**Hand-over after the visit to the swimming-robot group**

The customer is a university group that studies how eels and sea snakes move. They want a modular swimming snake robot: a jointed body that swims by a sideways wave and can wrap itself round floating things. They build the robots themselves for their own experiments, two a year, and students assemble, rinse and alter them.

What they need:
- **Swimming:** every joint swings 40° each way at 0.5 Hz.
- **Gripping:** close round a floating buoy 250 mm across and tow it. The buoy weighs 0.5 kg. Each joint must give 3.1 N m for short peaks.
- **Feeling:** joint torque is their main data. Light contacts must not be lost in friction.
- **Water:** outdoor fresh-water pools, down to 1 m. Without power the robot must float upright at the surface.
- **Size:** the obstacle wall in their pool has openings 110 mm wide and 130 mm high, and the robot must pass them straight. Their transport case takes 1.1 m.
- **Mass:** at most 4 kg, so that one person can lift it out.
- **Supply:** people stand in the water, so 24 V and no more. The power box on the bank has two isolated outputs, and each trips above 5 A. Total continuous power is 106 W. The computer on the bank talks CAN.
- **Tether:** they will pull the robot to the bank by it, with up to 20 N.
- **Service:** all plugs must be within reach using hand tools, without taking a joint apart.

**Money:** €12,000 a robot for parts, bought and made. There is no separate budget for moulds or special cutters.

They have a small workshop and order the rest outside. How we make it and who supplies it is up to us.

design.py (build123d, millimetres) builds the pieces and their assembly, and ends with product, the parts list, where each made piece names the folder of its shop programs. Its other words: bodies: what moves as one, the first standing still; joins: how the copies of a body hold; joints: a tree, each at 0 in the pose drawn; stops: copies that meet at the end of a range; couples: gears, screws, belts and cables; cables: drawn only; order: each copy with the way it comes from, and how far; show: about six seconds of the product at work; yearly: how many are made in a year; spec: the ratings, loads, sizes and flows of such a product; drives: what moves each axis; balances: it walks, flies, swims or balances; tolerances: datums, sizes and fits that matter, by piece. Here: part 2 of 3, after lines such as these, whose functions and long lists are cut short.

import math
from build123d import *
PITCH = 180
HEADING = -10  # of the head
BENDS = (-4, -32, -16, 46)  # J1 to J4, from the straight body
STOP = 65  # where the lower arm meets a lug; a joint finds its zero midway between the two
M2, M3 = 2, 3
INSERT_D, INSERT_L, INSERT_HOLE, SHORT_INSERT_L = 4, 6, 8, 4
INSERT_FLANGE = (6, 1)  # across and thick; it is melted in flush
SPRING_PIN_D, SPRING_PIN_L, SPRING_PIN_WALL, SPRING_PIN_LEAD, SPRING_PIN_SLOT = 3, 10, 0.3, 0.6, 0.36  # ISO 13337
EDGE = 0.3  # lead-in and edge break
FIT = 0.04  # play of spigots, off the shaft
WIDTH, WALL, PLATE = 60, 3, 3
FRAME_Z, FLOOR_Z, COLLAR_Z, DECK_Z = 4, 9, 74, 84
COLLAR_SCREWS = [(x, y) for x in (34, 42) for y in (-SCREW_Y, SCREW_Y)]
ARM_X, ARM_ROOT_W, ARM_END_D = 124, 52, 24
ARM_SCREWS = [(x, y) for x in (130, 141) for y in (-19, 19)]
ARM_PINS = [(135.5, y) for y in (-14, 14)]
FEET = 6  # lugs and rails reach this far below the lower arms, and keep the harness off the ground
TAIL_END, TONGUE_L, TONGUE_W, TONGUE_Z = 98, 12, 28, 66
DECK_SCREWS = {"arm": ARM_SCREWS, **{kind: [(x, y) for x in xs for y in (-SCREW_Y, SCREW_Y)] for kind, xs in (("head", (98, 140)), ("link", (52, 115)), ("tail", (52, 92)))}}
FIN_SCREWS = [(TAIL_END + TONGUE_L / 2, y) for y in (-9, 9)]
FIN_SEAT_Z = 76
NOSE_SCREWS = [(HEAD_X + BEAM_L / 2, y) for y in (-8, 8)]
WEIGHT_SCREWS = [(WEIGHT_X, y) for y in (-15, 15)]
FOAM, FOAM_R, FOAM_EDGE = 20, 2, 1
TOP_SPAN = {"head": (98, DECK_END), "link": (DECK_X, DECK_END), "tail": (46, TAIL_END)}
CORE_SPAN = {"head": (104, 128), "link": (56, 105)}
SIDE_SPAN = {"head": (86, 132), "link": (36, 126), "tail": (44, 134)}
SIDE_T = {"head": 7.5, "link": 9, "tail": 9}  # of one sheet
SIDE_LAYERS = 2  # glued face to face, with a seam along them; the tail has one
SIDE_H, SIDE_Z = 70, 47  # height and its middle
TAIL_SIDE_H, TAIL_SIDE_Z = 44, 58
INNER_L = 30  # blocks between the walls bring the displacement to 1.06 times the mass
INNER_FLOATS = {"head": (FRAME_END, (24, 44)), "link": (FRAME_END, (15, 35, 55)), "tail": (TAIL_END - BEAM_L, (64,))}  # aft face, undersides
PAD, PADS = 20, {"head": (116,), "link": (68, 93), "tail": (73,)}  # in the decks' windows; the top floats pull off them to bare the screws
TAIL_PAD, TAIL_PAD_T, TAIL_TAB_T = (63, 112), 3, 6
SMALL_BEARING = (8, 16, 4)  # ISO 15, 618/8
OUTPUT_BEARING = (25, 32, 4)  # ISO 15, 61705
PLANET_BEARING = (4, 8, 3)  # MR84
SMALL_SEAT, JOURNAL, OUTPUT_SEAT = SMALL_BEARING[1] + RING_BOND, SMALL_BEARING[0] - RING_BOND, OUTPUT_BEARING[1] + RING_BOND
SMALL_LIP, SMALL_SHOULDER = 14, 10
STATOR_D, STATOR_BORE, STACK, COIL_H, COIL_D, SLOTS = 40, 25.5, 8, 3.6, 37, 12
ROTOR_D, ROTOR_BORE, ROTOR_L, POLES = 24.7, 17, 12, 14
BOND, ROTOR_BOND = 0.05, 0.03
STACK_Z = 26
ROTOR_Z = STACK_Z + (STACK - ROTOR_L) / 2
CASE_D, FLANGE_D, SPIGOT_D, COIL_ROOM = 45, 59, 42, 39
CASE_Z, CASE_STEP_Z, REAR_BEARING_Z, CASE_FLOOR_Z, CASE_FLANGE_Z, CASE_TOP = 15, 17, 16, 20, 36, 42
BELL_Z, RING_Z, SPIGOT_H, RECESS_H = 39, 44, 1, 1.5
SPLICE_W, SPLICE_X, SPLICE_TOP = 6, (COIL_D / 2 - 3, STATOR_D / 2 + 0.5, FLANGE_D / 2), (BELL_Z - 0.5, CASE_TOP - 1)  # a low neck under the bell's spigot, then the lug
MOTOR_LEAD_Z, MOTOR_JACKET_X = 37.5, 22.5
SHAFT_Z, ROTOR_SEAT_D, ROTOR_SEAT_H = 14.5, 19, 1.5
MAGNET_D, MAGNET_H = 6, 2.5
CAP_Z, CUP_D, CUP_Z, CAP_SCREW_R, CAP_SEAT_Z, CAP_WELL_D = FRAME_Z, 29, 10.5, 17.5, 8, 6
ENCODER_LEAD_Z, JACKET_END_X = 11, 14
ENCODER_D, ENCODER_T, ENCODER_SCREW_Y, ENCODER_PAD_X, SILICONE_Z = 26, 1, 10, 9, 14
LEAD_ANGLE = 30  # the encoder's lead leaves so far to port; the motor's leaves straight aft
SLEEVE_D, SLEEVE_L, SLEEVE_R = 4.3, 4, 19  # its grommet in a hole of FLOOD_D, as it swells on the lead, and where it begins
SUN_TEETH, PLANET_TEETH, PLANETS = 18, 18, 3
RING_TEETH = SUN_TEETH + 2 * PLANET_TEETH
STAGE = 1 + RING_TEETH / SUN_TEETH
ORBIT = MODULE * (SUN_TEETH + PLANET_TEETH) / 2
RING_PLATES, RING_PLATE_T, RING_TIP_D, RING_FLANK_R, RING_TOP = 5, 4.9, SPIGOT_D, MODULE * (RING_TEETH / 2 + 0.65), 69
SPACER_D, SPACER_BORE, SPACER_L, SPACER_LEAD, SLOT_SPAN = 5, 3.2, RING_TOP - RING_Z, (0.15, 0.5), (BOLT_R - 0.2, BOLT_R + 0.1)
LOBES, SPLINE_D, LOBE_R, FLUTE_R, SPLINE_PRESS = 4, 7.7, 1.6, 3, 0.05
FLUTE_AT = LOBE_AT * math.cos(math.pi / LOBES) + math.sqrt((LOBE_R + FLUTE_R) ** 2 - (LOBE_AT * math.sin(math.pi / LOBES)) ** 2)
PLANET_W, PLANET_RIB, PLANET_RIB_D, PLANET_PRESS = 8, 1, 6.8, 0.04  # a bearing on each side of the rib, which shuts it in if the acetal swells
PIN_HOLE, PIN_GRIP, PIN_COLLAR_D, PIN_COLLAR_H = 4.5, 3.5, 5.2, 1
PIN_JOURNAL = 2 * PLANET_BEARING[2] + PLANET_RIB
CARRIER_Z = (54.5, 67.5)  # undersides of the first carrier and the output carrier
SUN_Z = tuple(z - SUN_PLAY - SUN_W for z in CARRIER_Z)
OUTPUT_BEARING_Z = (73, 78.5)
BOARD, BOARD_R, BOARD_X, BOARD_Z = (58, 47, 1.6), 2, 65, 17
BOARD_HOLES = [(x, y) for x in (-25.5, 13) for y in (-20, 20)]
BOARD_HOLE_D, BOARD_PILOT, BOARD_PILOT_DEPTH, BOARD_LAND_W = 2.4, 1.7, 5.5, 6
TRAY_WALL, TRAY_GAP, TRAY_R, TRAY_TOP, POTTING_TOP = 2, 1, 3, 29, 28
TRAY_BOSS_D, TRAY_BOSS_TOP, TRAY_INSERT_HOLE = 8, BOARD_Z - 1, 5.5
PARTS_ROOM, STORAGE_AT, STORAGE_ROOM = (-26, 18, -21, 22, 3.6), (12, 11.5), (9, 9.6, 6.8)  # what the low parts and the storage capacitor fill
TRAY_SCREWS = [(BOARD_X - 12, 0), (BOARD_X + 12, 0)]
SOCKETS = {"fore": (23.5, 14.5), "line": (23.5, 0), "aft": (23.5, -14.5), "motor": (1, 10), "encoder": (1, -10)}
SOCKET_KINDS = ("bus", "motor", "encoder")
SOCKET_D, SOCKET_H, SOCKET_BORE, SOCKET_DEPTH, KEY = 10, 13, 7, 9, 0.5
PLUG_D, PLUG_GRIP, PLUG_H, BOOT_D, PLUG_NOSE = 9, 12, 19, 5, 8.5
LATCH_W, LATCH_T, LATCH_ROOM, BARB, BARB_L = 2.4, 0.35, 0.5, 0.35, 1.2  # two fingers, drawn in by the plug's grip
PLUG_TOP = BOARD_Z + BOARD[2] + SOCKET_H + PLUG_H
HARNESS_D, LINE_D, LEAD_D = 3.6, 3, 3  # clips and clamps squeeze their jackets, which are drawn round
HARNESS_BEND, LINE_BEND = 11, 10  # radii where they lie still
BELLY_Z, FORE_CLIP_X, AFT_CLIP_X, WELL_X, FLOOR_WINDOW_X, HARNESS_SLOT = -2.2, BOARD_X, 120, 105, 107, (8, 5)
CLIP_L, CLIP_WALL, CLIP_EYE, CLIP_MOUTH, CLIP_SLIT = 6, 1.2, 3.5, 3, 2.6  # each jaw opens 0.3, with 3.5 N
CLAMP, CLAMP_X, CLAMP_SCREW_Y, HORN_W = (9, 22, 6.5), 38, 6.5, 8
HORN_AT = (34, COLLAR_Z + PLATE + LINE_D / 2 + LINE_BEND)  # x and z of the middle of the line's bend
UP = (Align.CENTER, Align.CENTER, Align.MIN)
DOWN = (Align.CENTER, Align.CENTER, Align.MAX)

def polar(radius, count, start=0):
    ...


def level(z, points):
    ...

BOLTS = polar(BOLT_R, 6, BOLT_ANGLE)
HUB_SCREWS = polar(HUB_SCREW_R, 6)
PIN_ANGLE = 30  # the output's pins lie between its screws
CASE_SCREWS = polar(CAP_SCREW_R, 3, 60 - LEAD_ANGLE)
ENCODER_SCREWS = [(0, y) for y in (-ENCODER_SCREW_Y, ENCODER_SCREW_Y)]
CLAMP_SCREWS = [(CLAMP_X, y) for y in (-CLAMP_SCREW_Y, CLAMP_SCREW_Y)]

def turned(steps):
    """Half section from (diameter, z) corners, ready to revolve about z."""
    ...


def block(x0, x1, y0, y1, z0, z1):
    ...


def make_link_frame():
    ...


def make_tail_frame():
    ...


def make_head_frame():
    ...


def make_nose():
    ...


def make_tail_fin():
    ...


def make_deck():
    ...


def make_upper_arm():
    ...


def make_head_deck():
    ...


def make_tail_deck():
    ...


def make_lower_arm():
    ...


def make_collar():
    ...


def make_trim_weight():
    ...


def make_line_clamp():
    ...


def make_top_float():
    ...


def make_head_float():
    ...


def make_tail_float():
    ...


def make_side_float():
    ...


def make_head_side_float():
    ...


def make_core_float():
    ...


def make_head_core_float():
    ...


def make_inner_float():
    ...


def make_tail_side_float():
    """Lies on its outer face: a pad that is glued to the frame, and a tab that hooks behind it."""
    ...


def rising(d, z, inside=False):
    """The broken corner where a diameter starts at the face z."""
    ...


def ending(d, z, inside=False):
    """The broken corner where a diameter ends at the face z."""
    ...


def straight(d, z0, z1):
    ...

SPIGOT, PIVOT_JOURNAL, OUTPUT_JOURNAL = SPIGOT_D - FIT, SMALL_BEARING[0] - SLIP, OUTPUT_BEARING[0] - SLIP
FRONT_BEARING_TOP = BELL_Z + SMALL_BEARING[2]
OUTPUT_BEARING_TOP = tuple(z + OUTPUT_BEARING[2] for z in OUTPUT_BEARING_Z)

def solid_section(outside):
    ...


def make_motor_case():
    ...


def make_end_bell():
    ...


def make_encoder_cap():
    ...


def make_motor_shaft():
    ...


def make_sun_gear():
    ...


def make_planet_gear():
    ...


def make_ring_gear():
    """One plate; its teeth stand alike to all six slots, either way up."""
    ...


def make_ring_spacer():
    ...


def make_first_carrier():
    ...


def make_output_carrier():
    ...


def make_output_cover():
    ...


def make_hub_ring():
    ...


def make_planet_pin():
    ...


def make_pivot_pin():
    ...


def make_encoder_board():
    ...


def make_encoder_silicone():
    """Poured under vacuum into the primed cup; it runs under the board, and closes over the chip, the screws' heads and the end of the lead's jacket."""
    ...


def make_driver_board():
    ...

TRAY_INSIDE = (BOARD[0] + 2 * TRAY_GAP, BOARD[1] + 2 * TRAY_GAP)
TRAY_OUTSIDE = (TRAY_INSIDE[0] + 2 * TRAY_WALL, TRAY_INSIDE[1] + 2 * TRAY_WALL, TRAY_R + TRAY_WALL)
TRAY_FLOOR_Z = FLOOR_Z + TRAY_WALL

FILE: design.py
TRAY_BOSSES = [(x - BOARD_X, y) for x, y in TRAY_SCREWS]


def tray_mouth():
    with BuildSketch() as mouth:
        RectangleRounded(*TRAY_INSIDE, TRAY_R)
    return mouth.sketch


def tray_floor():
    """The mouth less the four lands on which the board stands: the fore ones fill the corners, the aft ones stand out from the sides."""
    (fore, y), (aft, _) = BOARD_HOLES[1::2]
    reach = 2 * BOARD_LAND_W
    with BuildSketch() as floor:
        Rectangle(*TRAY_INSIDE)
        with Locations(*[(fore - reach / 2, side * (y + reach / 2)) for side in (-1, 1)]):
            RectangleRounded(reach + BOARD_LAND_W, reach + BOARD_LAND_W, BOARD_LAND_W / 2, mode=Mode.SUBTRACT)
        with Locations(*[(aft, side * (y + reach / 2)) for side in (-1, 1)]):
            SlotCenterToCenter(reach, BOARD_LAND_W, rotation=90, mode=Mode.SUBTRACT)
        fillet([v for v in floor.vertices() if abs(v.X) > BOARD[0] / 2 or abs(v.Y) > BOARD[1] / 2], TRAY_R)
    return floor.sketch


def tray_room(top):
    """The inside of the tray, up to top."""
    with BuildPart() as room:
        for outline, z0, z1 in ((tray_floor(), TRAY_FLOOR_Z, BOARD_Z), (tray_mouth(), BOARD_Z, top)):
            with BuildSketch(Plane.XY.offset(z0)):
                add(outline)
            extrude(amount=z1 - z0)
        with Locations(*level(FLOOR_Z, TRAY_BOSSES)):
            Cylinder(TRAY_BOSS_D / 2, TRAY_BOSS_TOP - FLOOR_Z, align=UP, mode=Mode.SUBTRACT)
    return room.part


def make_driver_tray():
    with BuildPart() as tray:
        with BuildSketch(Plane.XY.offset(FLOOR_Z)):
            RectangleRounded(*TRAY_OUTSIDE)
        extrude(amount=TRAY_TOP - FLOOR_Z)
        add(tray_room(TRAY_TOP), mode=Mode.SUBTRACT)
        with Locations(*level(BOARD_Z, BOARD_HOLES)):
            Cylinder(BOARD_PILOT / 2, BOARD_PILOT_DEPTH, align=DOWN, mode=Mode.SUBTRACT)
        with Locations(*level(FLOOR_Z, TRAY_BOSSES)):
            Cylinder(INSERT_D / 2, TRAY_INSERT_HOLE, align=UP, mode=Mode.SUBTRACT)
    return tray.part


def socket_kind(name):
    return name if name in SOCKET_KINDS else "bus"


def make_driver_potting():
    """Poured under vacuum round the board; only the sockets stand out of it."""
    top, (x0, x1, y0, y1, high) = BOARD_Z + BOARD[2], PARTS_ROOM
    with BuildPart() as room:
        add(block(x0, x1, y0, y1, top, top + high))
        for spots, d in ((SOCKETS.values(), SOCKET_D + 1), (BOARD_HOLES, BOARD_LAND_W + 0.5)):  # the resin closes round sockets and screws
            with Locations(*level(top, spots)):
                Cylinder(d / 2, high, align=UP, mode=Mode.SUBTRACT)
    with BuildPart() as potting:
        add(tray_room(POTTING_TOP))
        with BuildSketch(Plane.XY.offset(BOARD_Z)):
            RectangleRounded(*BOARD[:2], BOARD_R)
        extrude(amount=BOARD[2], mode=Mode.SUBTRACT)
        add(room.part, mode=Mode.SUBTRACT)
        with Locations((*STORAGE_AT, top)):
            Box(*STORAGE_ROOM, align=UP, mode=Mode.SUBTRACT)
        with Locations(*level(top, BOARD_HOLES)):
            Cylinder(2.1, 1.9, align=UP, mode=Mode.SUBTRACT)
        with Locations(*level(top, SOCKETS.values())):
            Cylinder(SOCKET_D / 2, SOCKET_H, align=UP, mode=Mode.SUBTRACT)
    return potting.part


def plug_outline(d):
    """The mouth of a socket, with the flat that keys it; the three kinds differ in their pins, which aren't drawn"""
    with BuildSketch() as outline:
        Circle(d / 2)
        with Locations((d / 2, 0)):
            Rectangle(2 * KEY, d, mode=Mode.SUBTRACT)
    return outline.sketch


def make_socket():
    with BuildPart() as body:
        revolve(solid_section([(SOCKET_D, 0), *ending(SOCKET_D, SOCKET_H)]), Axis.Z)
        with BuildSketch(Plane.XY.offset(SOCKET_H)):
            add(plug_outline(SOCKET_BORE))
        extrude(amount=-SOCKET_DEPTH, mode=Mode.SUBTRACT)
        with Locations((0, 0, SOCKET_H - SOCKET_DEPTH)):  # the latch's groove
            Cylinder(SOCKET_BORE / 2 + LATCH_ROOM, SOCKET_DEPTH - PLUG_NOSE + BARB_L + FIT, align=UP, mode=Mode.SUBTRACT)
    return body.part


def plug(*boot):
    """Its O-ring and the sliding of its grip aren't drawn"""
    nose, barb, tip = SOCKET_BORE - FIT, SOCKET_BORE + 2 * BARB, -PLUG_NOSE
    inside = nose - 2 * LATCH_T
    with BuildPart() as room:
        revolve(turned(straight(inside - 2 * LATCH_ROOM, tip, 0) + straight(PLUG_D, 0, tip)), Axis.Z)
        Box(LATCH_W + 2 * LATCH_ROOM, PLUG_D, PLUG_NOSE, align=DOWN, mode=Mode.INTERSECT)
    with BuildPart() as fingers:
        revolve(turned([*straight(inside, 0, tip), (nose - EDGE, tip), *straight(barb, tip + BARB_L - EDGE, tip + BARB_L), *straight(nose, tip + BARB_L, 0)]), Axis.Z)
        Box(LATCH_W, PLUG_D, PLUG_NOSE, align=DOWN, mode=Mode.INTERSECT)
    with BuildPart() as body:
        revolve(solid_section([*rising(PLUG_D, 0), *ending(PLUG_D, PLUG_GRIP), *boot]), Axis.Z)
        extrude(plug_outline(nose), tip, dir=(0, 0, 1))
        chamfer(body.faces().sort_by(Axis.Z)[0].edges(), EDGE)
        add(room.part, mode=Mode.SUBTRACT)
        add(fingers.part)
    return body.part


def make_cable_plug():
    return plug((BOOT_D, PLUG_H))


def make_closed_plug():
    return plug()


# ======== Bought parts
def make_stator_core():
    with BuildPart() as core:
        revolve(solid_section([*rising(STATOR_D, 0), *ending(STATOR_D, STACK)]), Axis.Z)
        Hole(STATOR_BORE / 2)
        with PolarLocations(STATOR_BORE / 2, SLOTS):  # slot mouths
            Box(2.4, 1.2, STACK, align=UP, mode=Mode.SUBTRACT)
    return core.part


def make_stator_winding():
    inner = STATOR_BORE + 2.6
    with BuildPart() as winding:
        for root, way in ((0, -1), (STACK, 1)):
            tip, knee = root + way * COIL_H, root + way * (COIL_H - 1)
            revolve(turned([(inner, root), (COIL_D, root), (COIL_D, knee), (COIL_D - 2, tip), (inner + 2, tip), (inner, knee)]), Axis.Z)
            with Locations((0, 0, tip)):
                with PolarLocations((inner + COIL_D) / 4, SLOTS, 180 / SLOTS):  # between the coils
                    Box(COIL_D - inner, 0.8, 1.5 * COIL_H, mode=Mode.SUBTRACT)
        for x0, x1, top in zip(SPLICE_X, SPLICE_X[1:], SPLICE_TOP):  # the lug in which the lead is potted
            add(block(x0, x1, -SPLICE_W / 2, SPLICE_W / 2, STACK, top - STACK_Z))
        with BuildSketch(Plane.YZ.offset(MOTOR_JACKET_X)):
            with Locations((0, MOTOR_LEAD_Z - STACK_Z)):
                Circle(LEAD_D / 2)
        extrude(amount=FLANGE_D / 2, mode=Mode.SUBTRACT)
    return winding.part


def make_magnet_rotor():
    with BuildPart() as rotor:
        revolve(turned([*rising(ROTOR_BORE, 0, True), *ending(ROTOR_BORE, ROTOR_L, True), *straight(ROTOR_D, ROTOR_L, 0)]), Axis.Z)
        with PolarLocations(ROTOR_D / 2, POLES):  # between the magnets
            Box(4.2, 0.5, ROTOR_L, align=UP, mode=Mode.SUBTRACT)
    return rotor.part


def make_sensor_magnet():
    with BuildPart() as magnet:
        Cylinder(MAGNET_D / 2, MAGNET_H, align=UP)
    return magnet.part


def inner_ring(bore, outside, wide):
    with BuildPart() as ring:
        revolve(turned([*rising(bore, 0, True), *ending(bore, wide, True), *straight(bore + 0.3 * (outside - bore), wide, 0)]), Axis.Z)
    return ring.part


def outer_ring(bore, outside, wide):
    """With the band of balls and cage, which stands back from both faces"""
    race, balls = outside - 0.3 * (outside - bore), bore + 0.3 * (outside - bore) + 0.1
    with BuildPart() as ring:
        revolve(turned([(race, 0), *rising(outside, 0), *ending(outside, wide), (race, wide), (race, wide - 0.5), (balls, wide - 0.5), (balls, 0.5), (race, 0.5)]), Axis.Z)
    return ring.part


def make_small_inner_ring():
    return inner_ring(*SMALL_BEARING)


def make_small_outer_ring():
    return outer_ring(*SMALL_BEARING)


def make_output_inner_ring():
    return inner_ring(*OUTPUT_BEARING)


def make_output_outer_ring():
    return outer_ring(*OUTPUT_BEARING)


def make_planet_inner_ring():
    return inner_ring(*PLANET_BEARING)


def make_planet_outer_ring():
    return outer_ring(*PLANET_BEARING)


def make_float_pad():
    with BuildPart() as pad:
        Box(PAD, PAD, PLATE, align=UP)
    return pad.part


def make_lead_sleeve():
    with BuildPart() as sleeve:
        Cylinder(SLEEVE_D / 2, SLEEVE_L, align=UP)
        Hole(LEAD_D / 2)
    return sleeve.part


def insert(length):
    with BuildPart() as body:
        Cylinder(INSERT_D / 2, length, align=DOWN)
        Hole(M3 / 2)
    return body.part


def make_insert():
    return insert(INSERT_L)


def make_short_insert():
    return insert(SHORT_INSERT_L)


def make_flanged_insert():
    with BuildPart() as body:
        Cylinder(INSERT_D / 2, INSERT_L, align=DOWN)
        Cylinder(INSERT_FLANGE[0] / 2, INSERT_FLANGE[1], align=DOWN)
        Hole(M3 / 2)
    return body.part


def make_spring_pin():
    """ISO 13337, as it sits in its hole; the slot lies in the line of the load."""
    with BuildPart() as pin:
        Cylinder(SPRING_PIN_D / 2, SPRING_PIN_L, align=DOWN)
        chamfer(pin.edges().filter_by(GeomType.CIRCLE), SPRING_PIN_LEAD, SPRING_PIN_WALL / 2)
        Hole(SPRING_PIN_D / 2 - SPRING_PIN_WALL)
        with Locations((0, -SPRING_PIN_D / 2, 0)):
            Box(SPRING_PIN_SLOT, SPRING_PIN_D, SPRING_PIN_L, align=DOWN, mode=Mode.SUBTRACT)
    return pin.part


def cap_screw(d, length):
    """ISO 4762"""
    head, key = {M2: (3.8, 1.5), M3: (5.5, 2.5)}[d]
    with BuildPart() as screw:
        revolve(solid_section([*rising(d, -length), (d, 0), (head, 0), *ending(head, d)]), Axis.Z)
        with BuildSketch(Plane.XY.offset(d)):
            RegularPolygon(key / 2, 6, major_radius=False)
        extrude(amount=-0.55 * d, mode=Mode.SUBTRACT)
    return screw.part


def make_hub_screw():
    return cap_screw(M3, 10)


def make_cap_screw():
    return cap_screw(M3, 12)


def make_gearbox_screw():
    return cap_screw(M3, 40)


def make_encoder_screw():
    return cap_screw(M2, 4)


def make_countersunk_screw():
    """ISO 10642 M3 x 10"""
    with BuildPart() as screw:
        revolve(solid_section([*rising(M3, -10), (M3, -1.86), (6.72, 0)]), Axis.Z)
        with BuildSketch():
            RegularPolygon(1, 6, major_radius=False)
        extrude(amount=-1.3, mode=Mode.SUBTRACT)
    return screw.part


def make_arm_screw():
    """ISO 7380 M3 x 8"""
    with BuildPart() as screw:
        revolve(solid_section([*rising(M3, -8), (M3, 0), *straight(5.7, 0, 0.25), (5.2, 0.66), (2.6, 1.65)]), Axis.Z)
        with BuildSketch(Plane.XY.offset(1.65)):
            RegularPolygon(1, 6, major_radius=False)
        extrude(amount=-1.1, mode=Mode.SUBTRACT)
    return screw.part


def make_board_screw():
    """Pan-head tapping screw 2.2 x 6.5"""
    with BuildPart() as screw:
        revolve(solid_section([(0.4, -6.5), *straight(2.2, -4.7, 0), *straight(4.2, 0, 1), (2.8, 1.8)]), Axis.Z)
    return screw.part


# ======== Where the copies stand
# Links 0 (head) to 4 (tail). The head is drawn like the others, with the joint that it carries at x = PITCH.
LINKS = [Rot(0, 0, HEADING) * Pos(-PITCH, 0, FEET)]
for bend in BENDS:
    LINKS.append(LINKS[-1] * Pos(PITCH, 0, 0) * Rot(0, 0, bend))
KINDS = ["head", "link", "link", "link", "tail"]
HEAD, MIDDLE, TAIL, DRIVEN, FORKED = [0], [1, 2, 3], [4], [1, 2, 3, 4], [0, 1, 2, 3]
LINE_LINKS = [2, 3]  # the fore rail's line, with the data, enters link 3; the aft rail's enters link 4
DATA_SOCKETS = [("aft", LINE_LINKS[0]), ("fore", LINE_LINKS[1])]  # the harness between these two carries no 24 V, and so keeps the rails apart
LINK_BODIES = ["head", "link 2", "link 3", "link 4", "tail"]
FLIP = Rot(180, 0, 0)
COPIES = {}  # piece: [(link, use, body, place)]


def stand(piece, links, *spots, use="", body=None):
    """Notes copies of a piece at spots in these links; use tells apart the copies of one link."""
    for k in links:
        COPIES.setdefault(piece, []).extend((k, use, body or LINK_BODIES[k], LINKS[k] * spot) for spot in spots or [Pos()])


def from_above(z, points):
    return [Pos(x, y, z) for x, y in points]


def from_below(z, points):
    return [Pos(x, y, z) * FLIP for x, y in points]


def places(piece):
    return [place for *_, place in COPIES[piece]]


def stand_links():
    for piece, links in (("Head frame", HEAD), ("Link frame", MIDDLE), ("Tail frame", TAIL), ("Nose", HEAD), ("Tail fin", TAIL), ("Lower arm", FORKED)):
        stand(piece, links)
    stand("Upper arm", MIDDLE, Pos(0, 0, DECK_Z))
    stand("Insert", MIDDLE, *from_above(DECK_Z, DECK_SCREWS["arm"]), use="upper arm")
    stand("Countersunk screw", MIDDLE, *from_above(DECK_Z + PLATE, DECK_SCREWS["arm"]), use="upper arm")
    stand("Pivot pin", FORKED, Pos(PITCH, 0, 0))
    stand("Flanged insert", FORKED, *from_below(PLATE, ARM_SCREWS))
    stand("Spring pin", FORKED, *from_below(0, ARM_PINS))
    stand("Arm screw, thread lock", FORKED, *from_below(0, ARM_SCREWS))
    stand("Hub screw, thread lock", FORKED, *[Pos(PITCH, 0, 0) * spot for spot in from_above(DECK_Z + PLATE, HUB_SCREWS)], use="hub")
    for k, kind in enumerate(KINDS):
        prefix = {"head": "Head ", "link": "", "tail": "Tail "}[kind]
        stand((prefix + "deck").capitalize(), [k], Pos(0, 0, DECK_Z))
        stand("Insert", [k], *from_above(DECK_Z, DECK_SCREWS[kind]), use="deck")
        stand("Countersunk screw", [k], *from_above(DECK_Z + PLATE, DECK_SCREWS[kind]), use="deck")
        stand((prefix or "Top ") + "float", [k], Pos(sum(TOP_SPAN[kind]) / 2, 0, DECK_Z + PLATE))
        stand("Float pad", [k], *[Pos(x, 0, DECK_Z) for x in PADS[kind]])
        stand("Inner float", [k], *[Pos(INNER_FLOATS[kind][0] - INNER_L / 2, 0, z) for z in INNER_FLOATS[kind][1]])
        if kind != "tail":
            stand((prefix + "core float").capitalize(), [k], Pos(sum(CORE_SPAN[kind]) / 2, 0, DECK_Z - FOAM))
            for y in (WIDTH / 2 + layer * SIDE_T[kind] for layer in range(SIDE_LAYERS)):
                stand((prefix + "side float").capitalize(), [k], *[Pos(sum(SIDE_SPAN[kind]) / 2, side * y, SIDE_Z) * Rot(-side * 90, 0, 0) for side in (-1, 1)])
    stand("Tail side float", TAIL, *[Pos(0, side * (WIDTH / 2 + TAIL_PAD_T + SIDE_T["tail"]), TAIL_SIDE_Z) * Rot(side * 90, 0, 0) for side in (-1, 1)])
    stand("Insert", HEAD, *from_below(FLOOR_Z, NOSE_SCREWS), use="nose")
    stand("Nose screw", HEAD, *from_below(FRAME_Z, NOSE_SCREWS))
    stand("Trim weight", HEAD, Pos(0, 0, FLOOR_Z))
    stand("Countersunk screw", HEAD, *from_below(FRAME_Z, WEIGHT_SCREWS), use="weight")
    stand("Insert", TAIL, *from_above(TONGUE_Z + INSERT_L, FIN_SCREWS), use="tongue")
    stand("Fin screw", TAIL, *from_above(FIN_SEAT_Z, FIN_SCREWS))
    stand("Insert", TAIL, *from_below(FLOOR_Z, FIN_SCREWS), use="fin")
    stand("Countersunk screw", TAIL, *from_below(FRAME_Z, FIN_SCREWS), use="fin")
    stand("Line clamp", LINE_LINKS, Pos(CLAMP_X, 0, COLLAR_Z + PLATE))
    stand("Countersunk screw", LINE_LINKS, *from_above(COLLAR_Z + PLATE + CLAMP[2], CLAMP_SCREWS), use="clamp")


def stand_stage(k, stage, angle, carrier):
    """The three planets of a stage whose carrier is turned by angle from the gap of the ring gear that lies on x."""
    z = CARRIER_Z[stage]
    for n in range(PLANETS):
        pin = Rot(0, 0, angle + 360 * n / PLANETS) * Pos(ORBIT, 0, z)
        spin = Rot(0, 0, -angle * RING_TEETH / PLANET_TEETH)
        use, planet = f"planet {stage * PLANETS + n + 1}", f"J{k} planet {stage * PLANETS + n + 1}"
        bearings = [pin * Pos(0, 0, -PIN_COLLAR_H - drop) for drop in (PLANET_BEARING[2], PIN_JOURNAL)]  # upper, lower
        stand("Planet pin", [k], pin, use=use, body=carrier)
        stand("Planet bearing inner ring", [k], *bearings, use=use, body=carrier)
        stand("Planet bearing outer ring", [k], *bearings, use=use, body=planet)
        stand("Planet gear", [k], pin * Pos(0, 0, -PIN_COLLAR_H - (PIN_JOURNAL + PLANET_W) / 2) * spin, use=use, body=planet)

def stand_actuator(k):
    ahead, rotor, carrier = LINK_BODIES[k - 1], f"J{k} rotor", f"J{k} carrier"
    output = Rot(0, 0, -BENDS[k - 1])
    second = PIN_ANGLE - BENDS[k - 1]
    first = STAGE * second + 180 / SUN_TEETH
    motor = STAGE * first + 180 / SUN_TEETH
    for piece in ("Motor case", "End bell", "Output cover"):
        stand(piece, [k])
    stand("Ring gear", [k], *[Pos(0, 0, RING_Z + n * RING_PLATE_T) for n in range(RING_PLATES)])
    stand("Ring spacer", [k], *from_above(RING_Z, BOLTS))
    for piece in ("Stator core", "Stator winding"):
        stand(piece, [k], Pos(0, 0, STACK_Z))
    for piece, z in (("Motor shaft", 0), ("Magnet rotor", ROTOR_Z), ("Sensor magnet", SHAFT_Z)):
        stand(piece, [k], Pos(0, 0, z) * Rot(0, 0, motor), body=rotor)
    for use, z, turning in (("pivot", CAP_Z, ahead), ("rear", REAR_BEARING_Z, rotor), ("front", BELL_Z, rotor)):
        stand("Small bearing outer ring", [k], Pos(0, 0, z), use=use)
        stand("Small bearing inner ring", [k], Pos(0, 0, z), use=use, body=turning)
    for use, z in zip(("lower", "upper"), OUTPUT_BEARING_Z):
        stand("Output bearing outer ring", [k], Pos(0, 0, z), use=use)
        stand("Output bearing inner ring", [k], Pos(0, 0, z), use=use, body=ahead)
    lead = Rot(0, 0, -LEAD_ANGLE)
    stand("Encoder cap", [k], lead)
    stand("Encoder board", [k], lead * Pos(0, 0, CUP_Z))
    stand("Encoder silicone", [k], lead)
    stand("Encoder screw", [k], *[lead * spot for spot in from_above(CUP_Z + ENCODER_T, ENCODER_SCREWS)])
    stand("Cap screw, thread lock", [k], *from_below(CAP_SEAT_Z, CASE_SCREWS))
    stand("Lead sleeve", [k], lead * Pos(SLEEVE_R, 0, ENCODER_LEAD_Z) * Rot(0, 90, 0))
    stand("Sun gear", [k], Pos(0, 0, SUN_Z[0]) * Rot(0, 0, motor), use="stage 0", body=rotor)
    stand("First carrier", [k], Rot(0, 0, first), body=carrier)
    stand("Sun gear", [k], Pos(0, 0, SUN_Z[1]) * Rot(0, 0, first), use="stage 1", body=carrier)
    stand_stage(k, 0, first, carrier)
    stand_stage(k, 1, second, ahead)
    stand("Output carrier", [k], output, body=ahead)
    stand("Hub ring", [k], Pos(0, 0, OUTPUT_BEARING_TOP[1]), body=ahead)
    stand("Collar", [k], Pos(0, 0, COLLAR_Z))
    stand("Gearbox screw, thread lock", [k], *from_above(COLLAR_Z + PLATE, BOLTS))
    stand("Insert", [k], *from_above(COLLAR_Z, COLLAR_SCREWS), use="collar")
    stand("Countersunk screw", [k], *from_above(COLLAR_Z + PLATE, COLLAR_SCREWS), use="collar")


def stand_driver(k):
    board_top = BOARD_Z + BOARD[2]
    stand("Driver tray", [k], Pos(BOARD_X, 0, 0))
    stand("Driver potting", [k], Pos(BOARD_X, 0, 0))
    stand("Driver board", [k], Pos(BOARD_X, 0, BOARD_Z))
    stand("Board screw", [k], *[Pos(BOARD_X + x, y, board_top) for x, y in BOARD_HOLES])
    stand("Short insert", [k], *from_below(FLOOR_Z, TRAY_SCREWS))
    stand("Countersunk screw", [k], *from_below(FRAME_Z, TRAY_SCREWS), use="tray")
    for name, (x, y) in SOCKETS.items():
        kind = socket_kind(name).capitalize()
        spare = (name == "line" and k not in LINE_LINKS) or (name, k) == ("fore", DRIVEN[0])
        bus_end = (name, k) == ("aft", DRIVEN[-1])
        stand(f"{kind} socket", [k], Pos(BOARD_X + x, y, board_top), use=name)
        fitted = "Blanking" if spare else "Terminator" if bus_end else "Data" if (name, k) in DATA_SOCKETS else kind
        stand(f"{fitted} plug", [k], Pos(BOARD_X + x, y, board_top + SOCKET_H), use=name)


stand_links()
for link in DRIVEN:
    stand_actuator(link)
    stand_driver(link)


def copies(piece, shape):
    return [place * shape for place in places(piece)]


if __name__ == "__main__":
    assembly = Compound(children=[
        *copies("Link frame", make_link_frame()),  # Link frame
        *copies("Head frame", make_head_frame()),  # Head frame
        *copies("Tail frame", make_tail_frame()),  # Tail frame
        *copies("Nose", make_nose()),  # Nose
        *copies("Tail fin", make_tail_fin()),  # Tail fin
        *copies("Deck", make_deck()),  # Deck
        *copies("Upper arm", make_upper_arm()),  # Upper arm
        *copies("Head deck", make_head_deck()),  # Head deck
        *copies("Tail deck", make_tail_deck()),  # Tail deck
        *copies("Lower arm", make_lower_arm()),  # Lower arm
        *copies("Pivot pin", make_pivot_pin()),  # Pivot pin
        *copies("Collar", make_collar()),  # Collar
        *copies("Line clamp", make_line_clamp()),  # Line clamp
        *copies("Trim weight", make_trim_weight()),  # Trim weight
        *copies("Top float", make_top_float()),  # Top float
        *copies("Head float", make_head_float()),  # Head float
        *copies("Tail float", make_tail_float()),  # Tail float
        *copies("Side float", make_side_float()),  # Side float
        *copies("Head side float", make_head_side_float()),  # Head side float
        *copies("Tail side float", make_tail_side_float()),  # Tail side float
        *copies("Core float", make_core_float()),  # Core float
        *copies("Head core float", make_head_core_float()),  # Head core float
        *copies("Inner float", make_inner_float()),  # Inner float
        *copies("Motor case", make_motor_case()),  # Motor case
        *copies("End bell", make_end_bell()),  # End bell
        *copies("Encoder cap", make_encoder_cap()),  # Encoder cap
        *copies("Stator core", make_stator_core()),  # Stator core
        *copies("Stator winding", make_stator_winding()),  # Stator winding
        *copies("Magnet rotor", make_magnet_rotor()),  # Magnet rotor
        *copies("Motor shaft", make_motor_shaft()),  # Motor shaft
        *copies("Sensor magnet", make_sensor_magnet()),  # Sensor magnet
        *copies("Sun gear", make_sun_gear()),  # Sun gear
        *copies("Planet gear", make_planet_gear()),  # Planet gear
        *copies("Planet pin", make_planet_pin()),  # Planet pin
        *copies("Planet bearing outer ring", make_planet_outer_ring()),  # Planet bearing outer ring
        *copies("Planet bearing inner ring", make_planet_inner_ring()),  # Planet bearing inner ring
        *copies("Ring gear", make_ring_gear()),  # Ring gear
        *copies("Ring spacer", make_ring_spacer()),  # Ring spacer
        *copies("First carrier", make_first_carrier()),  # First carrier
        *copies("Output carrier", make_output_carrier()),  # Output carrier
        *copies("Output cover", make_output_cover()),  # Output cover
        *copies("Hub ring", make_hub_ring()),  # Hub ring
        *copies("Small bearing outer ring", make_small_outer_ring()),  # Small bearing outer ring
        *copies("Small bearing inner ring", make_small_inner_ring()),  # Small bearing inner ring
        *copies("Output bearing outer ring", make_output_outer_ring()),  # Output bearing outer ring
        *copies("Output bearing inner ring", make_output_inner_ring()),  # Output bearing inner ring
        *copies("Encoder board", make_encoder_board()),  # Encoder board
        *copies("Encoder silicone", make_encoder_silicone()),  # Encoder silicone
        *copies("Driver board", make_driver_board()),  # Driver board
        *copies("Driver tray", make_driver_tray()),  # Driver tray
        *copies("Driver potting", make_driver_potting()),  # Driver potting
        *copies("Bus socket", make_socket()),  # Bus socket
        *copies("Motor socket", make_socket()),  # Motor socket
        *copies("Encoder socket", make_socket()),  # Encoder socket
        *copies("Bus plug", make_cable_plug()),  # Bus plug
        *copies("Data plug", make_cable_plug()),  # Data plug
        *copies("Terminator plug", make_closed_plug()),  # Terminator plug
        *copies("Blanking plug", make_closed_plug()),  # Blanking plug
        *copies("Motor plug", make_cable_plug()),  # Motor plug
        *copies("Encoder plug", make_cable_plug()),  # Encoder plug
        *copies("Lead sleeve", make_lead_sleeve()),  # Lead sleeve
        *copies("Float pad", make_float_pad()),  # Float pad
        *copies("Insert", make_insert()),  # Insert
        *copies("Short insert", make_short_insert()),  # Short insert
        *copies("Flanged insert", make_flanged_insert()),  # Flanged insert
        *copies("Spring pin", make_spring_pin()),  # Spring pin
        *copies("Countersunk screw", make_countersunk_screw()),  # Countersunk screw
        *copies("Hub screw, thread lock", make_hub_screw()),  # Hub screw, thread lock
        *copies("Arm screw, thread lock", make_arm_screw()),  # Arm screw, thread lock
        *copies("Nose screw", make_countersunk_screw()),  # Nose screw
        *copies("Fin screw", make_hub_screw()),  # Fin screw
        *copies("Cap screw, thread lock", make_cap_screw()),  # Cap screw, thread lock
        *copies("Gearbox screw, thread lock", make_gearbox_screw()),  # Gearbox screw, thread lock
        *copies("Encoder screw", make_encoder_screw()),  # Encoder screw
        *copies("Board screw", make_board_screw()),  # Board screw
    ])


# ======== Product
def named(piece, k, use=None):
    """The names of a piece's copies in link k."""
    return [f"{piece}-{n}" for n, (link, its_use, *_) in enumerate(COPIES[piece], 1) if link == k and use in (None, its_use)]


def one(piece, k, use=None):
    return named(piece, k, use)[0]


def of_link(piece, k):
    """The head's, the tail's or a middle link's own kind of this piece."""
    own = f"{KINDS[k].capitalize()} {piece.lower()}"
    return named(own if own in COPIES else {"Float": "Top float"}.get(piece, piece), k)


def point(k, x, y, z):
    return [round(v, 3) for v in (LINKS[k] * Pos(x, y, z)).position]


def way(k, x, y, z):
    return [round(v, 5) for v in Vector(x, y, z).normalized().rotate(Axis.Z, HEADING + sum(BENDS[:k]))]


def made(material, finish, *pieces):
    return {piece: {"folder": piece.lower().replace(" ", "_"), "material": material, "finish": finish} for piece in pieces}


def bought(name, material, finish, **more):
    return {"bought": name, "material": material, "finish": finish, **more}


ALUMINIUM, STAINLESS, ACETAL = "aluminium 6061-T6", "stainless steel 316", "acetal (POM)"
BLUE = "#0a56b0 plastic"
# The stock frame, wound to order with 2.5 times the turns, coated, without its Hall board, and with its lead potted in
MOTOR = "frameless torque motor 40 x 8, bore 17, 0.1 N m, 24 V 1.1 A winding, epoxy coated, lead potted in"
SMALL = "ceramic ball bearing 618/8, 8 x 16 x 4, open, silicon nitride"
LARGE = "ceramic ball bearing 61705, 25 x 32 x 4, open, silicon nitride"
TINY = "ceramic ball bearing MR84, 4 x 8 x 3, open, silicon nitride"
SEALED, SHELLS = "IP68 for lasting immersion to 2 m", "anodised aluminium, PEEK insulator"
PIECES = {
    **made("PA12", "black plastic", "Link frame", "Head frame", "Tail frame", "Line clamp"),
    **made("ABS", "black plastic", "Driver tray"),
    **made("PA12", BLUE, "Nose", "Tail fin"),
    **made("foam", "white plastic", "Top float", "Head float", "Tail float", "Side float", "Head side float", "Tail side float", "Core float", "Head core float", "Inner float"),
    **made(ALUMINIUM, "black anodised", "Deck", "Head deck", "Tail deck", "Upper arm", "Lower arm", "Collar", "Motor case", "End bell", "Encoder cap", "Hub ring", "Ring spacer"),
    **made(ALUMINIUM, "grey anodised", "First carrier", "Output carrier", "Planet pin", "Pivot pin"),
    **made(ALUMINIUM, "#0a3f96 anodised", "Output cover"),
    **made(STAINLESS, "stainless steel", "Motor shaft", "Trim weight"),
    **made(ACETAL, BLUE, "Ring gear"),
    **made(ACETAL, "white plastic", "Sun gear", "Planet gear"),
    **made("FR4", "green", "Driver board", "Encoder board"),
    "Stator core": bought(MOTOR, "laminated silicon steel", "steel", grams=29.5),
    "Stator winding": bought(MOTOR, "copper, potted", "copper", grams=30),
    "Magnet rotor": bought(MOTOR, "steel ring with neodymium magnets", "dark grey paint", grams=22.4),
    "Sensor magnet": bought("diametric magnet 6 x 2.5, epoxy coated", "neodymium", "dark grey paint", grams=0.5),
    "Small bearing outer ring": bought(SMALL, "ceramic", "dark grey plastic", grams=0.9),
    "Small bearing inner ring": bought(SMALL, "ceramic", "dark grey plastic", grams=0.4),
    "Output bearing outer ring": bought(LARGE, "ceramic", "dark grey plastic", grams=1.8),
    "Output bearing inner ring": bought(LARGE, "ceramic", "dark grey plastic", grams=1.1),
    "Planet bearing outer ring": bought(TINY, "ceramic", "dark grey plastic", grams=0.18),
    "Planet bearing inner ring": bought(TINY, "ceramic", "dark grey plastic", grams=0.08),
    "Encoder silicone": bought("silicone potting resin, two-part, with primer", "silicone", "clear", grams=2.5),
    "Driver potting": bought("polyurethane potting resin, two-part", "polyurethane resin", "clear", grams=37),
    "Bus socket": bought(f"push-pull board socket, 10 mm, 4 pins, 5.5 A, {SEALED}", SHELLS, "black anodised", grams=2.2),
    "Motor socket": bought(f"push-pull board socket, 10 mm, 3 pins, 8 A, {SEALED}", SHELLS, "black anodised", grams=2.2),
    "Encoder socket": bought(f"push-pull board socket, 10 mm, 9 pins, 1.7 A, {SEALED}", SHELLS, "black anodised", grams=2.2),
    "Bus plug": bought(f"push-pull plug, 9 mm, 4 pins, 5.5 A, moulded on its cable, {SEALED}", SHELLS, "black anodised", grams=3.5),
    "Data plug": bought(f"push-pull plug, 9 mm, 4 ways with pin 1 (24 V) left out, 5.5 A, moulded on its three-core cable, {SEALED}", SHELLS, "black anodised", grams=3.5),
    "Terminator plug": bought(f"push-pull plug, 9 mm, 4 pins, closed, with 120 ohm CAN terminator, {SEALED}", SHELLS, "black anodised", grams=3),
    "Blanking plug": bought(f"push-pull blanking plug, 9 mm, {SEALED}", SHELLS, "black anodised", grams=2.5),
    "Motor plug": bought(f"push-pull plug, 9 mm, 3 pins, 8 A, moulded on its cable, {SEALED}", SHELLS, "black anodised", grams=3.5),
    "Encoder plug": bought(f"push-pull plug, 9 mm, 9 pins, 1.7 A, moulded on its cable, {SEALED}", SHELLS, "black anodised", grams=3.5),
    "Lead sleeve": bought("silicone tube 2.5 x 4, cut to 4", "silicone", "black rubber", grams=0.05),
    "Float pad": bought("woven nylon mushroom fastener, self-adhesive, 20 x 20, 3 thick when mated", "PA6", "black plastic", grams=0.6),
    "Insert": bought("INSERT M3x6", STAINLESS, "stainless steel"),
    "Short insert": bought("INSERT M3x4", STAINLESS, "stainless steel"),
    "Flanged insert": bought("flanged heat-set insert M3 x 6, flange 6 x 1", STAINLESS, "stainless steel", grams=0.4,
                             threads=[{"male": False, "d": M3, "pitch": 0.5, "from": [0, 0, 0], "to": [0, 0, -INSERT_L]}]),
    "Spring pin": bought("slotted spring pin ISO 13337 3 x 10, light duty, stainless", "stainless spring steel 301", "stainless steel", grams=0.2, flexible=True),
    "Countersunk screw": bought("ISO10642 M3x10", STAINLESS, "stainless steel"),
    "Hub screw, thread lock": bought("ISO4762 M3x10", STAINLESS, "stainless steel"),
    "Arm screw, thread lock": bought("ISO7380 M3x8", STAINLESS, "stainless steel"),
    "Nose screw": bought("ISO10642 M3x10", STAINLESS, "stainless steel"),
    "Fin screw": bought("ISO4762 M3x10", STAINLESS, "blackened stainless steel"),
    "Cap screw, thread lock": bought("ISO4762 M3x12", STAINLESS, "stainless steel"),
    "Gearbox screw, thread lock": bought("ISO4762 M3x40", STAINLESS, "stainless steel"),
    "Encoder screw": bought("ISO4762 M2x4", STAINLESS, "stainless steel"),
    "Board screw": bought("TAPPING 2.2x6.5", STAINLESS, "stainless steel"),
}


def bodies():
    """Link 3, the middle of the chain, comes first and stands still."""
    members = {LINK_BODIES[2]: []}
    for piece, listed in COPIES.items():
        for n, (_, _, body, _) in enumerate(listed, 1):
            members.setdefault(body, []).append(f"{piece}-{n}")
    return members


def joins(k):
    frame, (plate,) = of_link("Frame", k)[0], of_link("Deck", k)
    hosts = {"nose": "Nose", "fin": "Tail fin"}
    pairs = [(f"Insert-{n}", one(hosts[use], k) if use in hosts else frame, "press") for n, (link, use, *_) in enumerate(COPIES["Insert"], 1) if link == k]
    pairs += [(name, frame, "press") for name in named("Flanged insert", k)] + [(name, one("Driver tray", k), "press") for name in named("Short insert", k)]
    core = one("Inner float", k) if k in TAIL else of_link("Core float", k)[0]  # comes off with the deck
    sides = of_link("Side float", k)  # a pair to each layer
    pairs += [(core, plate, "glue"), *[(foam, frame, "glue") for foam in sides[:2] + named("Inner float", k) if foam != core]]
    pairs += [(outer, inner, "glue") for inner, outer in zip(sides, sides[2:])]
    pairs += [(pad, foam, "glue") for pad in named("Float pad", k) for foam in (core, of_link("Float", k)[0])]
    if k in FORKED:
        pairs += [(one("Pivot pin", k), one("Lower arm", k), "press")]
        pairs += [(pin, host, "press") for pin in named("Spring pin", k) for host in (one("Lower arm", k), frame)]
    if k in DRIVEN:
        pairs += [(one(a, k), one(b, k), how) for a, b, how in (
            ("Stator core", "Motor case", "glue"), ("Magnet rotor", "Motor shaft", "glue"), ("Sensor magnet", "Motor shaft", "glue"),
            ("Encoder silicone", "Encoder board", "glue"), ("Driver potting", "Driver tray", "glue"), ("Driver potting", "Driver board", "glue"))]
        pairs += [(one("Lead sleeve", k), one("Encoder cap", k), "press")]
        pairs += [(one("Small bearing outer ring", k, use), one(seat, k), "glue") for use, seat in (("pivot", "Encoder cap"), ("rear", "Motor case"), ("front", "End bell"))]
        pairs += [(one("Small bearing inner ring", k, use), one("Motor shaft", k), "glue") for use in ("rear", "front")]
        pairs += [(ring, one("Output cover", k), "glue") for ring in named("Output bearing outer ring", k)]
        for stage, (stub, carrier) in enumerate((("Motor shaft", "First carrier"), ("First carrier", "Output carrier"))):
            pairs += [(one("Sun gear", k, f"stage {stage}"), one(stub, k), "press"), *[(one("Planet pin", k, use), one(carrier, k), "press") for use in planets_of(stage)]]
        for use in planets_of(0) + planets_of(1):
            pairs += [(ring, one("Planet gear", k, use), "press") for ring in named("Planet bearing outer ring", k, use)]
            pairs += [(ring, one("Planet pin", k, use), "glue") for ring in named("Planet bearing inner ring", k, use)]
        for name in SOCKETS:
            seat = one(socket_kind(name).capitalize() + " socket", k, name)
            pairs += [(seat, one("Driver board", k), "solder"), (one("Driver potting", k), seat, "glue"), (plugs(k, name)[0], seat, "snap")]
    return pairs


def planets_of(stage):
    return [f"planet {stage * PLANETS + n + 1}" for n in range(PLANETS)]


def plugs(k, use=None):
    return [name for piece in COPIES if piece.endswith(" plug") for name in named(piece, k, use)]


def joints(k):
    """Joint k and the hinges of its reducer. Ahead of link 3 the front link is the one that moves."""
    ahead, own, centre = LINK_BODIES[k - 1], LINK_BODIES[k], point(k, 0, 0, COLLAR_Z)
    on, moves, sense = (own, ahead, -1) if k <= 2 else (ahead, own, 1)
    hinge = lambda body, carrier, at: {"name": body, "type": "hinge", "on": carrier, "moves": body, "at": at, "axis": [0, 0, 1]}
    listed = [{"name": f"J{k}", "type": "hinge", "on": on, "moves": moves, "at": centre, "axis": [0, 0, sense], "range": [-STOP - BENDS[k - 1], STOP - BENDS[k - 1]]},
              hinge(f"J{k} rotor", own, point(k, 0, 0, STACK_Z)), hinge(f"J{k} carrier", own, point(k, 0, 0, CARRIER_Z[0]))]
    return listed + [hinge(body, f"J{k} carrier" if use in planets_of(0) else ahead, [round(v, 3) for v in place.position]) for link, use, body, place in COPIES["Planet gear"] if link == k]


def stops(k):
    return [{"joint": f"J{k}", "at": side * STOP - BENDS[k - 1], "between": [one("Lower arm", k - 1), of_link("Frame", k)[0]]} for side in (-1, 1)]


def couples(k):
    """Each planet runs in two plates of the ring; the one that it covers more is named."""
    plates, spin = named("Ring gear", k), RING_TEETH / PLANET_TEETH
    planets, suns = named("Planet gear", k), named("Sun gear", k)
    couple = lambda follows, drive, ratio, *between: {"follows": f"J{k} {follows}", "drive": f"J{k} {drive}".strip(), "ratio": ratio, "between": between, "planet": True}
    return [*[couple(f"planet {PLANETS + n + 1}", "", spin, planets[PLANETS + n], plates[-2]) for n in range(PLANETS)],
            couple("carrier", "", -STAGE, suns[1], planets[PLANETS]),
            *[couple(f"planet {n + 1}", "carrier", -spin, planets[n], plates[1]) for n in range(PLANETS)],
            couple("rotor", "carrier", STAGE, suns[0], planets[0])]


def put(names, direction=None, travel=0):
    return {"put": names, **({"from": direction, "travel": travel} if direction else {})}


ABOVE, BELOW = [0, 0, 1], [0, 0, -1]


def built_aside(name, steps, direction, travel):
    return [{"group": name, "steps": steps}, put(["@" + name], direction, travel)]


def actuator_steps(k):
    each = lambda piece, use=None: named(piece, k, use)
    bearing = lambda size, use: each(f"{size} bearing outer ring", use) + each(f"{size} bearing inner ring", use)
    sleeve = put(each("Lead sleeve"), way(k, *polar(1, 1, -LEAD_ANGLE)[0], 0), 8)

    def planets(stage):
        steps = [put([one("Planet pin", k, use) for use in planets_of(stage)], BELOW, 15)]
        for use in planets_of(stage):
            upper, lower = (list(rings) for rings in zip(each("Planet bearing outer ring", use), each("Planet bearing inner ring", use)))
            steps += built_aside(f"J{k} {use}", [put(each("Planet gear", use)), put(upper, ABOVE, 5), put(lower, BELOW, 5)], BELOW, 10)
        return steps

    first_plate, *plates = each("Ring gear")
    return [
        put(each("Motor case")), put(bearing("Small", "rear"), ABOVE, 30), put(each("Stator core") + each("Stator winding"), ABOVE, 30),
        *built_aside(f"rotor {k}", [put(each("Motor shaft")), put(each("Magnet rotor"), ABOVE, 35), put(each("Sensor magnet"), BELOW, 5)], ABOVE, 40),
        *built_aside(f"bell {k}", [put(each("End bell")), put(bearing("Small", "front"), BELOW, 8)], ABOVE, 20),
        # The sun is pressed while the shaft's rear rim is bare and stands on a hollow anvil, so that no force passes the ceramic bearings or the magnet
        put(each("Sun gear", "stage 0"), ABOVE, 12),
        *built_aside(f"encoder {k}", [put(each("Encoder cap")), put(bearing("Small", "pivot"), BELOW, 8), sleeve, put(each("Encoder board"), ABOVE, 10),
                                      put(each("Encoder screw"), ABOVE, 15), {"put": each("Encoder silicone"), "in_place": "poured"}], BELOW, 10),
        put(each("Cap screw, thread lock"), BELOW, 20),
        put([first_plate], ABOVE, 15), put(each("Ring spacer"), ABOVE, 15), *[put([plate], ABOVE, SPACER_L) for plate in plates],
        *built_aside(f"first stage {k}", [put(each("First carrier")), put(each("Sun gear", "stage 1"), ABOVE, 12), *planets(0)], ABOVE, 30),
        *built_aside(f"second stage {k}", [put(each("Output carrier")), *planets(1)], ABOVE, 15),
        *built_aside(f"cover {k}", [put(each("Output cover")), put(bearing("Output", "lower"), BELOW, 12), put(bearing("Output", "upper"), ABOVE, 8)], ABOVE, 25),
        put(each("Hub ring"), ABOVE, 8), put(each("Collar"), ABOVE, 18), put(each("Gearbox screw, thread lock"), ABOVE, 55)]


def driver_steps(k):
    sockets = [name for kind in SOCKET_KINDS for name in named(kind.capitalize() + " socket", k)]
    return [put(named("Driver tray", k)), put(named("Short insert", k), BELOW, 10),
            *built_aside(f"board {k}", [put(named("Driver board", k)), put(sockets, ABOVE, 5)], ABOVE, 15),
            put(named("Board screw", k), ABOVE, 28), {"put": named("Driver potting", k), "in_place": "poured"}]


def plugged(k):
    row = lambda *sockets: [plugs(k, name)[0] for name in sockets]
    return [{"put": row("fore", "line", "aft"), "path": [[0, 0, SOCKET_DEPTH + 1], [PLUG_D * v for v in way(k, -1, 0, 0)], [0, 0, 55]]}, put(row("motor", "encoder"), ABOVE, 70)]


def link_steps(k):
    inserts, screws, aft = lambda use: named("Insert", k, use), lambda use: named("Countersunk screw", k, use), way(k, 1, 0, 0)
    steps = [put(of_link("Frame", k)), put(inserts("deck") + inserts("upper arm") + inserts("collar") + inserts("tongue"), ABOVE, 22)]
    if k in FORKED:
        steps += [put(named("Flanged insert", k), BELOW, 10)]
    if k in HEAD:
        steps += [{"put": named("Trim weight", k), "path": [[0, 0, 1], [55 * v for v in aft]]}, put(screws("weight"), BELOW, 15),
                  *built_aside("nose", [put(named("Nose", k)), put(inserts("nose"), BELOW, 15)], way(k, -1, 0, 0), 15), put(named("Nose screw", k), BELOW, 20)]
    else:
        steps += [*built_aside(f"driver {k}", driver_steps(k), aft, 120), put(screws("tray"), BELOW, 15),
                  *built_aside(f"actuator {k}", actuator_steps(k), ABOVE, 85), put(screws("collar"), ABOVE, 25),
                  *plugged(k)]
    if k in LINE_LINKS:
        steps += [put(named("Line clamp", k), ABOVE, 15), put(screws("clamp"), ABOVE, 20)]
    if k in TAIL:
        steps += [*built_aside("fin", [put(named("Tail fin", k)), put(inserts("fin"), BELOW, 15)], aft, 20), put(named("Fin screw", k), ABOVE, 25), put(screws("fin"), BELOW, 15),
                  put(named("Inner float", k), ABOVE, 25)]
    else:
        steps += [put(of_link("Core float", k), ABOVE, 28), *[put([name], aft, INNER_L + 5) for name in named("Inner float", k)]]
    return steps + [put(of_link("Deck", k) + named("Upper arm", k), ABOVE, 10), put(screws("deck") + screws("upper arm"), ABOVE, 15)]


def order():
    """The chain grows from the tail: each link is lowered onto the output behind it, and its fork closed from below."""
    steps = link_steps(TAIL[0])
    for k in FORKED[::-1]:
        steps += [*built_aside(LINK_BODIES[k], link_steps(k), ABOVE, 95), put(named("Hub screw, thread lock", k, "hub"), ABOVE, 15),
                  *built_aside(f"lower arm {k + 1}", [put(named("Lower arm", k)), put(named("Pivot pin", k), ABOVE, 8)], BELOW, 16), put(named("Arm screw, thread lock", k), BELOW, 15),
                  put(named("Spring pin", k), BELOW, 18)]
    for k in range(len(LINKS)):
        steps += [put(named("Float pad", k), ABOVE, 8), put(of_link("Float", k), ABOVE, 25), *[put([name], way(k, 0, side, 0), 25) for name, side in zip(of_link("Side float", k), (-1, 1) * SIDE_LAYERS)]]
    return steps


def via(k, *stations):
    """Points of a cable on link k, each (x, y, z, direction)."""
    return [[LINK_BODIES[k], point(k, x, y, z), way(k, *direction)] for x, y, z, direction in stations]


def plug_spot(name):
    return BOARD_X + SOCKETS[name][0], SOCKETS[name][1]


def arch(start, end, radius):
    """Up from above one place at the height of the plugs' tops, over, and down to the other."""
    run = Vector(*end) - Vector(*start)
    along = run.normalized()
    tops = [Vector(*start) + along * radius, Vector(*end) - along * radius] if run.length > 2.2 * radius else [Vector(*start) + run / 2]
    return [(*start, PLUG_TOP, ABOVE), *[(top.X, top.Y, PLUG_TOP + radius, tuple(along)) for top in tops], (*end, PLUG_TOP, BELOW)]


def actuator_lead(k, name, angle, radii, z):
    """From its jacket's end in the resin, straight out between two radii, then up and over to its plug."""
    out, riser = (*polar(1, 1, angle)[0], 0), polar(radii[1] + LINE_BEND, 1, angle)[0]
    leaving = [(*polar(r, 1, angle)[0], z, out) for r in radii]
    return {"d": LEAD_D, "finish": "black rubber", "through": via(k, *leaving, (*riser, z + LINE_BEND, ABOVE), *arch(riser, plug_spot(name), LINE_BEND))}


def harness(k):
    """From link k's driver down through its floor, from clip to clip through the joint's axis, and up to the next link's driver."""
    aft, knee, fore = (1, 0, 0), BELLY_Z + HARNESS_BEND, plug_spot("fore")
    riser = (WELL_X, 0) if k + 1 in TAIL else (fore[0] + 2 * HARNESS_BEND, fore[1])
    belly = lambda x, y=0, direction=aft: (x, y, BELLY_Z, direction)
    return {"d": HARNESS_D, "finish": "black rubber", "through": [
        *via(k, *arch(plug_spot("aft"), (WELL_X, 0), HARNESS_BEND), (WELL_X, 0, knee, BELOW), belly(WELL_X + HARNESS_BEND), belly(AFT_CLIP_X + CLIP_L / 2), belly(PITCH, 0, (*polar(1, 1, BENDS[k] / 2)[0], 0))),
        *via(k + 1, belly(FORE_CLIP_X - CLIP_L / 2), belly(FORE_CLIP_X + CLIP_L / 2), belly(riser[0] - HARNESS_BEND, riser[1]), (*riser, knee, ABOVE), *arch(riser, fore, HARNESS_BEND))]}


def shore_line(k, *outside):
    """From the driver under the core float, through its clamp, and round the horn up in front of the top float."""
    fore, (x, y), lying, riser = (-1, 0, 0), plug_spot("line"), HORN_AT[1] - LINE_BEND, 53.5
    return {"d": LINE_D, "finish": "white plastic", "through": [
        *via(k, (x, y, PLUG_TOP, ABOVE), (x - LINE_BEND, 0, PLUG_TOP + LINE_BEND, fore), (riser + LINE_BEND, 0, lying - 2 * LINE_BEND - 1, fore), (riser, 0, lying - LINE_BEND - 1, ABOVE),
             (riser - LINE_BEND, 0, lying, fore), (HORN_AT[0], 0, lying, fore), (HORN_AT[0] - LINE_BEND, 0, HORN_AT[1], ABOVE)),
        *[station for part in outside for station in part]]}


FLOAT_TOP = DECK_Z + PLATE + FOAM + LINE_D / 2
# Supply: two rails of 24 V 5 A, each from an isolated output of its own on shore, behind an electronic fuse that latches off above 5 A.
#   The fore rail comes down the line to link 3 and feeds J2 and J1; the aft rail comes down the line to link 4 and feeds J3 and J4.
#   2.2 A feed a rail's two joints at rated torque, 5 A both at their peak. Every core on a rail is of 0.34 mm2 and every plug bears 5.5 A,
#   so a short anywhere draws through one fuse that is rated under them all.
#   The harnesses across J2 and J4 have four cores (24 V, 0 V, CAN high, CAN low) and carry one joint's 2.5 A.
#   The harness across J3 has three (0 V, CAN high, CAN low), and its data plugs have no 24 V pin: neither rail can feed the other,
#   a line that is cut or whose fuse has tripped is dead on the robot's side, and each rail's current returns by its own line.
#   Each driver has a 3 A fuse that resets itself, and makes 3.3 V, 0.1 A, for its controller, CAN transceiver, current amplifiers and encoder.
# The latching stop button on shore opens the 24 V of both lines. A 5 V supply behind a diode stays on each rail, ahead of its fuse: the bridges lock out under 8 V,
#   but the controllers go on counting their motors' turns, so no joint loses its angle in a stop.
# After a cold start the joints home one by one: each creeps at 20 deg/s to one stop and then to the other, with up to its rated 1.4 N m
#   (58 N on a lug; dragging the links over a bench takes about 0.5 N m). A stall counts as a stop only if the two lie 130 +-3 deg apart:
#   drag, a wall or the tether can only shorten that span. Its middle then tells which of the motor's turns, 22.5 deg apart, holds the
#   calibrated zero, and the encoder gives the rest. A joint that finds a shorter span goes limp and reports it, and no gait starts.
# Motors J1 to J4: 1.1 A rated, 2.5 A peak, each from the bridge of its own link's driver by a lead of three cores, 0.25 mm2.
# Encoders J1 to J4: SPI and 3.3 V from the same driver by a lead of six cores, 0.08 mm2. There are no brakes, fans or force sensors.
#   The other three pins of the encoder's socket are the controller's debug port, by which a potted driver takes its program and its CAN address.
# The gait computer's CAN pair runs in link 3's line and is terminated on shore; a terminator plug closes the bus in the tail, and link 2 is a short stub.
CABLES = [
    *[actuator_lead(k, "motor", 0, (MOTOR_JACKET_X, FLANGE_D / 2), MOTOR_LEAD_Z) for k in DRIVEN],
    *[actuator_lead(k, "encoder", -LEAD_ANGLE, (JACKET_END_X, CASE_D / 2), ENCODER_LEAD_Z) for k in DRIVEN],
    *[harness(k) for k in MIDDLE],
    shore_line(2, via(2, (21, -13, 101, (-0.15, -1, 0)), (21, -38, 96, (0.2, -1, -0.3)), (36, -74, 74, (0.8, -1, -0.3)), (80, -109, 68, (1, -0.6, 0)),
                      (133, -134, 66, (1, -0.35, -0.1)), (181, -148, 52, (1, -0.3, -0.4)), (240, -168, 20, (1, -0.2, -0.3)))),
    shore_line(3, via(3, (24, 0, FLOAT_TOP - 10, ABOVE), (35, 0, FLOAT_TOP + 1, (1, 0, 0)), (76, 1, FLOAT_TOP, (1, 0.1, 0)), (150, 17, FLOAT_TOP, (1, 0.3, 0))),
               via(4, (50, 9, FLOAT_TOP, (1, -0.2, 0)), (96, 0, FLOAT_TOP, (1, -0.15, 0)), (160, -8, 86, (1, -0.1, -0.2)), (224, -13, 78, (1, -0.05, -0.1)), (310, -12, 62, (1, 0, -0.2)))),
]


def gait(phase, amplitude=35, lag=70):
    return {f"J{k + 1}": round(amplitude * math.sin(math.radians(phase - lag * k)) - bend, 1) for k, bend in enumerate(BENDS)}


def spot(d, z, centre=(0, 0)):
    return [round(centre[0] + d / 2, 3), round(centre[1], 3), round(z, 3)]


def held(face, register, fits, faces=(), holes=()):
    """A turned piece's datums, a face and a register; its fits, each with its band; the faces that set an end play; and its reamed holes. A place is (diameter, z)."""
    return {"general": "ISO 2768-fK", "datums": [spot(*face), spot(*register)],
            "features": [*[{"at": spot(d, z), "size": band, "position": 0.03, "ra": 0.8} for d, z, band in fits], *[{"at": spot(*place), "place": 0.03} for place in faces],
                         *[{"at": spot(*hole), "size": "H7", "position": 0.04} for hole in holes]]}


def splined(bands, z, band, seat=None):
    """Adds the band of a spline's lobes and flutes at height z. A stub has a seat, the height of the face on which its sun stops; a sun has none."""
    grow = SPLINE_PRESS / 2 if seat else 0
    skin = polar(SPLINE_D / 2 + grow, LOBES) + polar(FLUTE_AT - FLUTE_R + grow, LOBES, 180 / LOBES)
    faces = level(seat, polar((FLUTE_AT - FLUTE_R + SPLINE_D / 2) / 2, 1, 180 / LOBES)) if seat else []
    return {**bands, "features": [*bands["features"], *[{"at": spot(0, z, at), "size": [-band, band], "position": 0.025 if seat else 0.02} for at in skin],
                                  *[{"at": spot(0, face_z, at), "place": 0.03} for *at, face_z in faces]]}


def reamed(d, z):
    """A plate with a reamed hole on the next joint's axis."""
    hole = spot(d, PLATE / 2, (PITCH, 0))
    return {"general": "ISO 2768-mK", "datums": [[ARM_X + 2, 0, z], hole], "features": [{"at": hole, "size": "H7"}]}


TOLERANCES = {
    "Motor case": held((CASE_D, CASE_TOP), (STATOR_D + BOND, CASE_FLANGE_Z), [(STATOR_D + BOND, CASE_FLANGE_Z, "H7"), (SMALL_SEAT, REAR_BEARING_Z + 2, "H7"), (SPIGOT, CASE_Z + 1, "h7")],
                       [(SMALL_LIP + 1, REAR_BEARING_Z)]),
    "End bell": held((CASE_D, CASE_TOP), (STATOR_D, BELL_Z + 2), [(STATOR_D, BELL_Z + 2, "h7"), (SMALL_SEAT, BELL_Z + 2, "H7"), (SPIGOT, RING_Z + EDGE, "h7")],
                     [(SMALL_LIP + 1, FRONT_BEARING_TOP), (CASE_D, RING_Z)]),
    "Encoder cap": held((CASE_D - 10, CAP_Z), (SMALL_SEAT, CAP_Z + 2), [(SMALL_SEAT, CAP_Z + 2, "H7"), (SPIGOT_D, CASE_Z + 0.5, "H7")]),
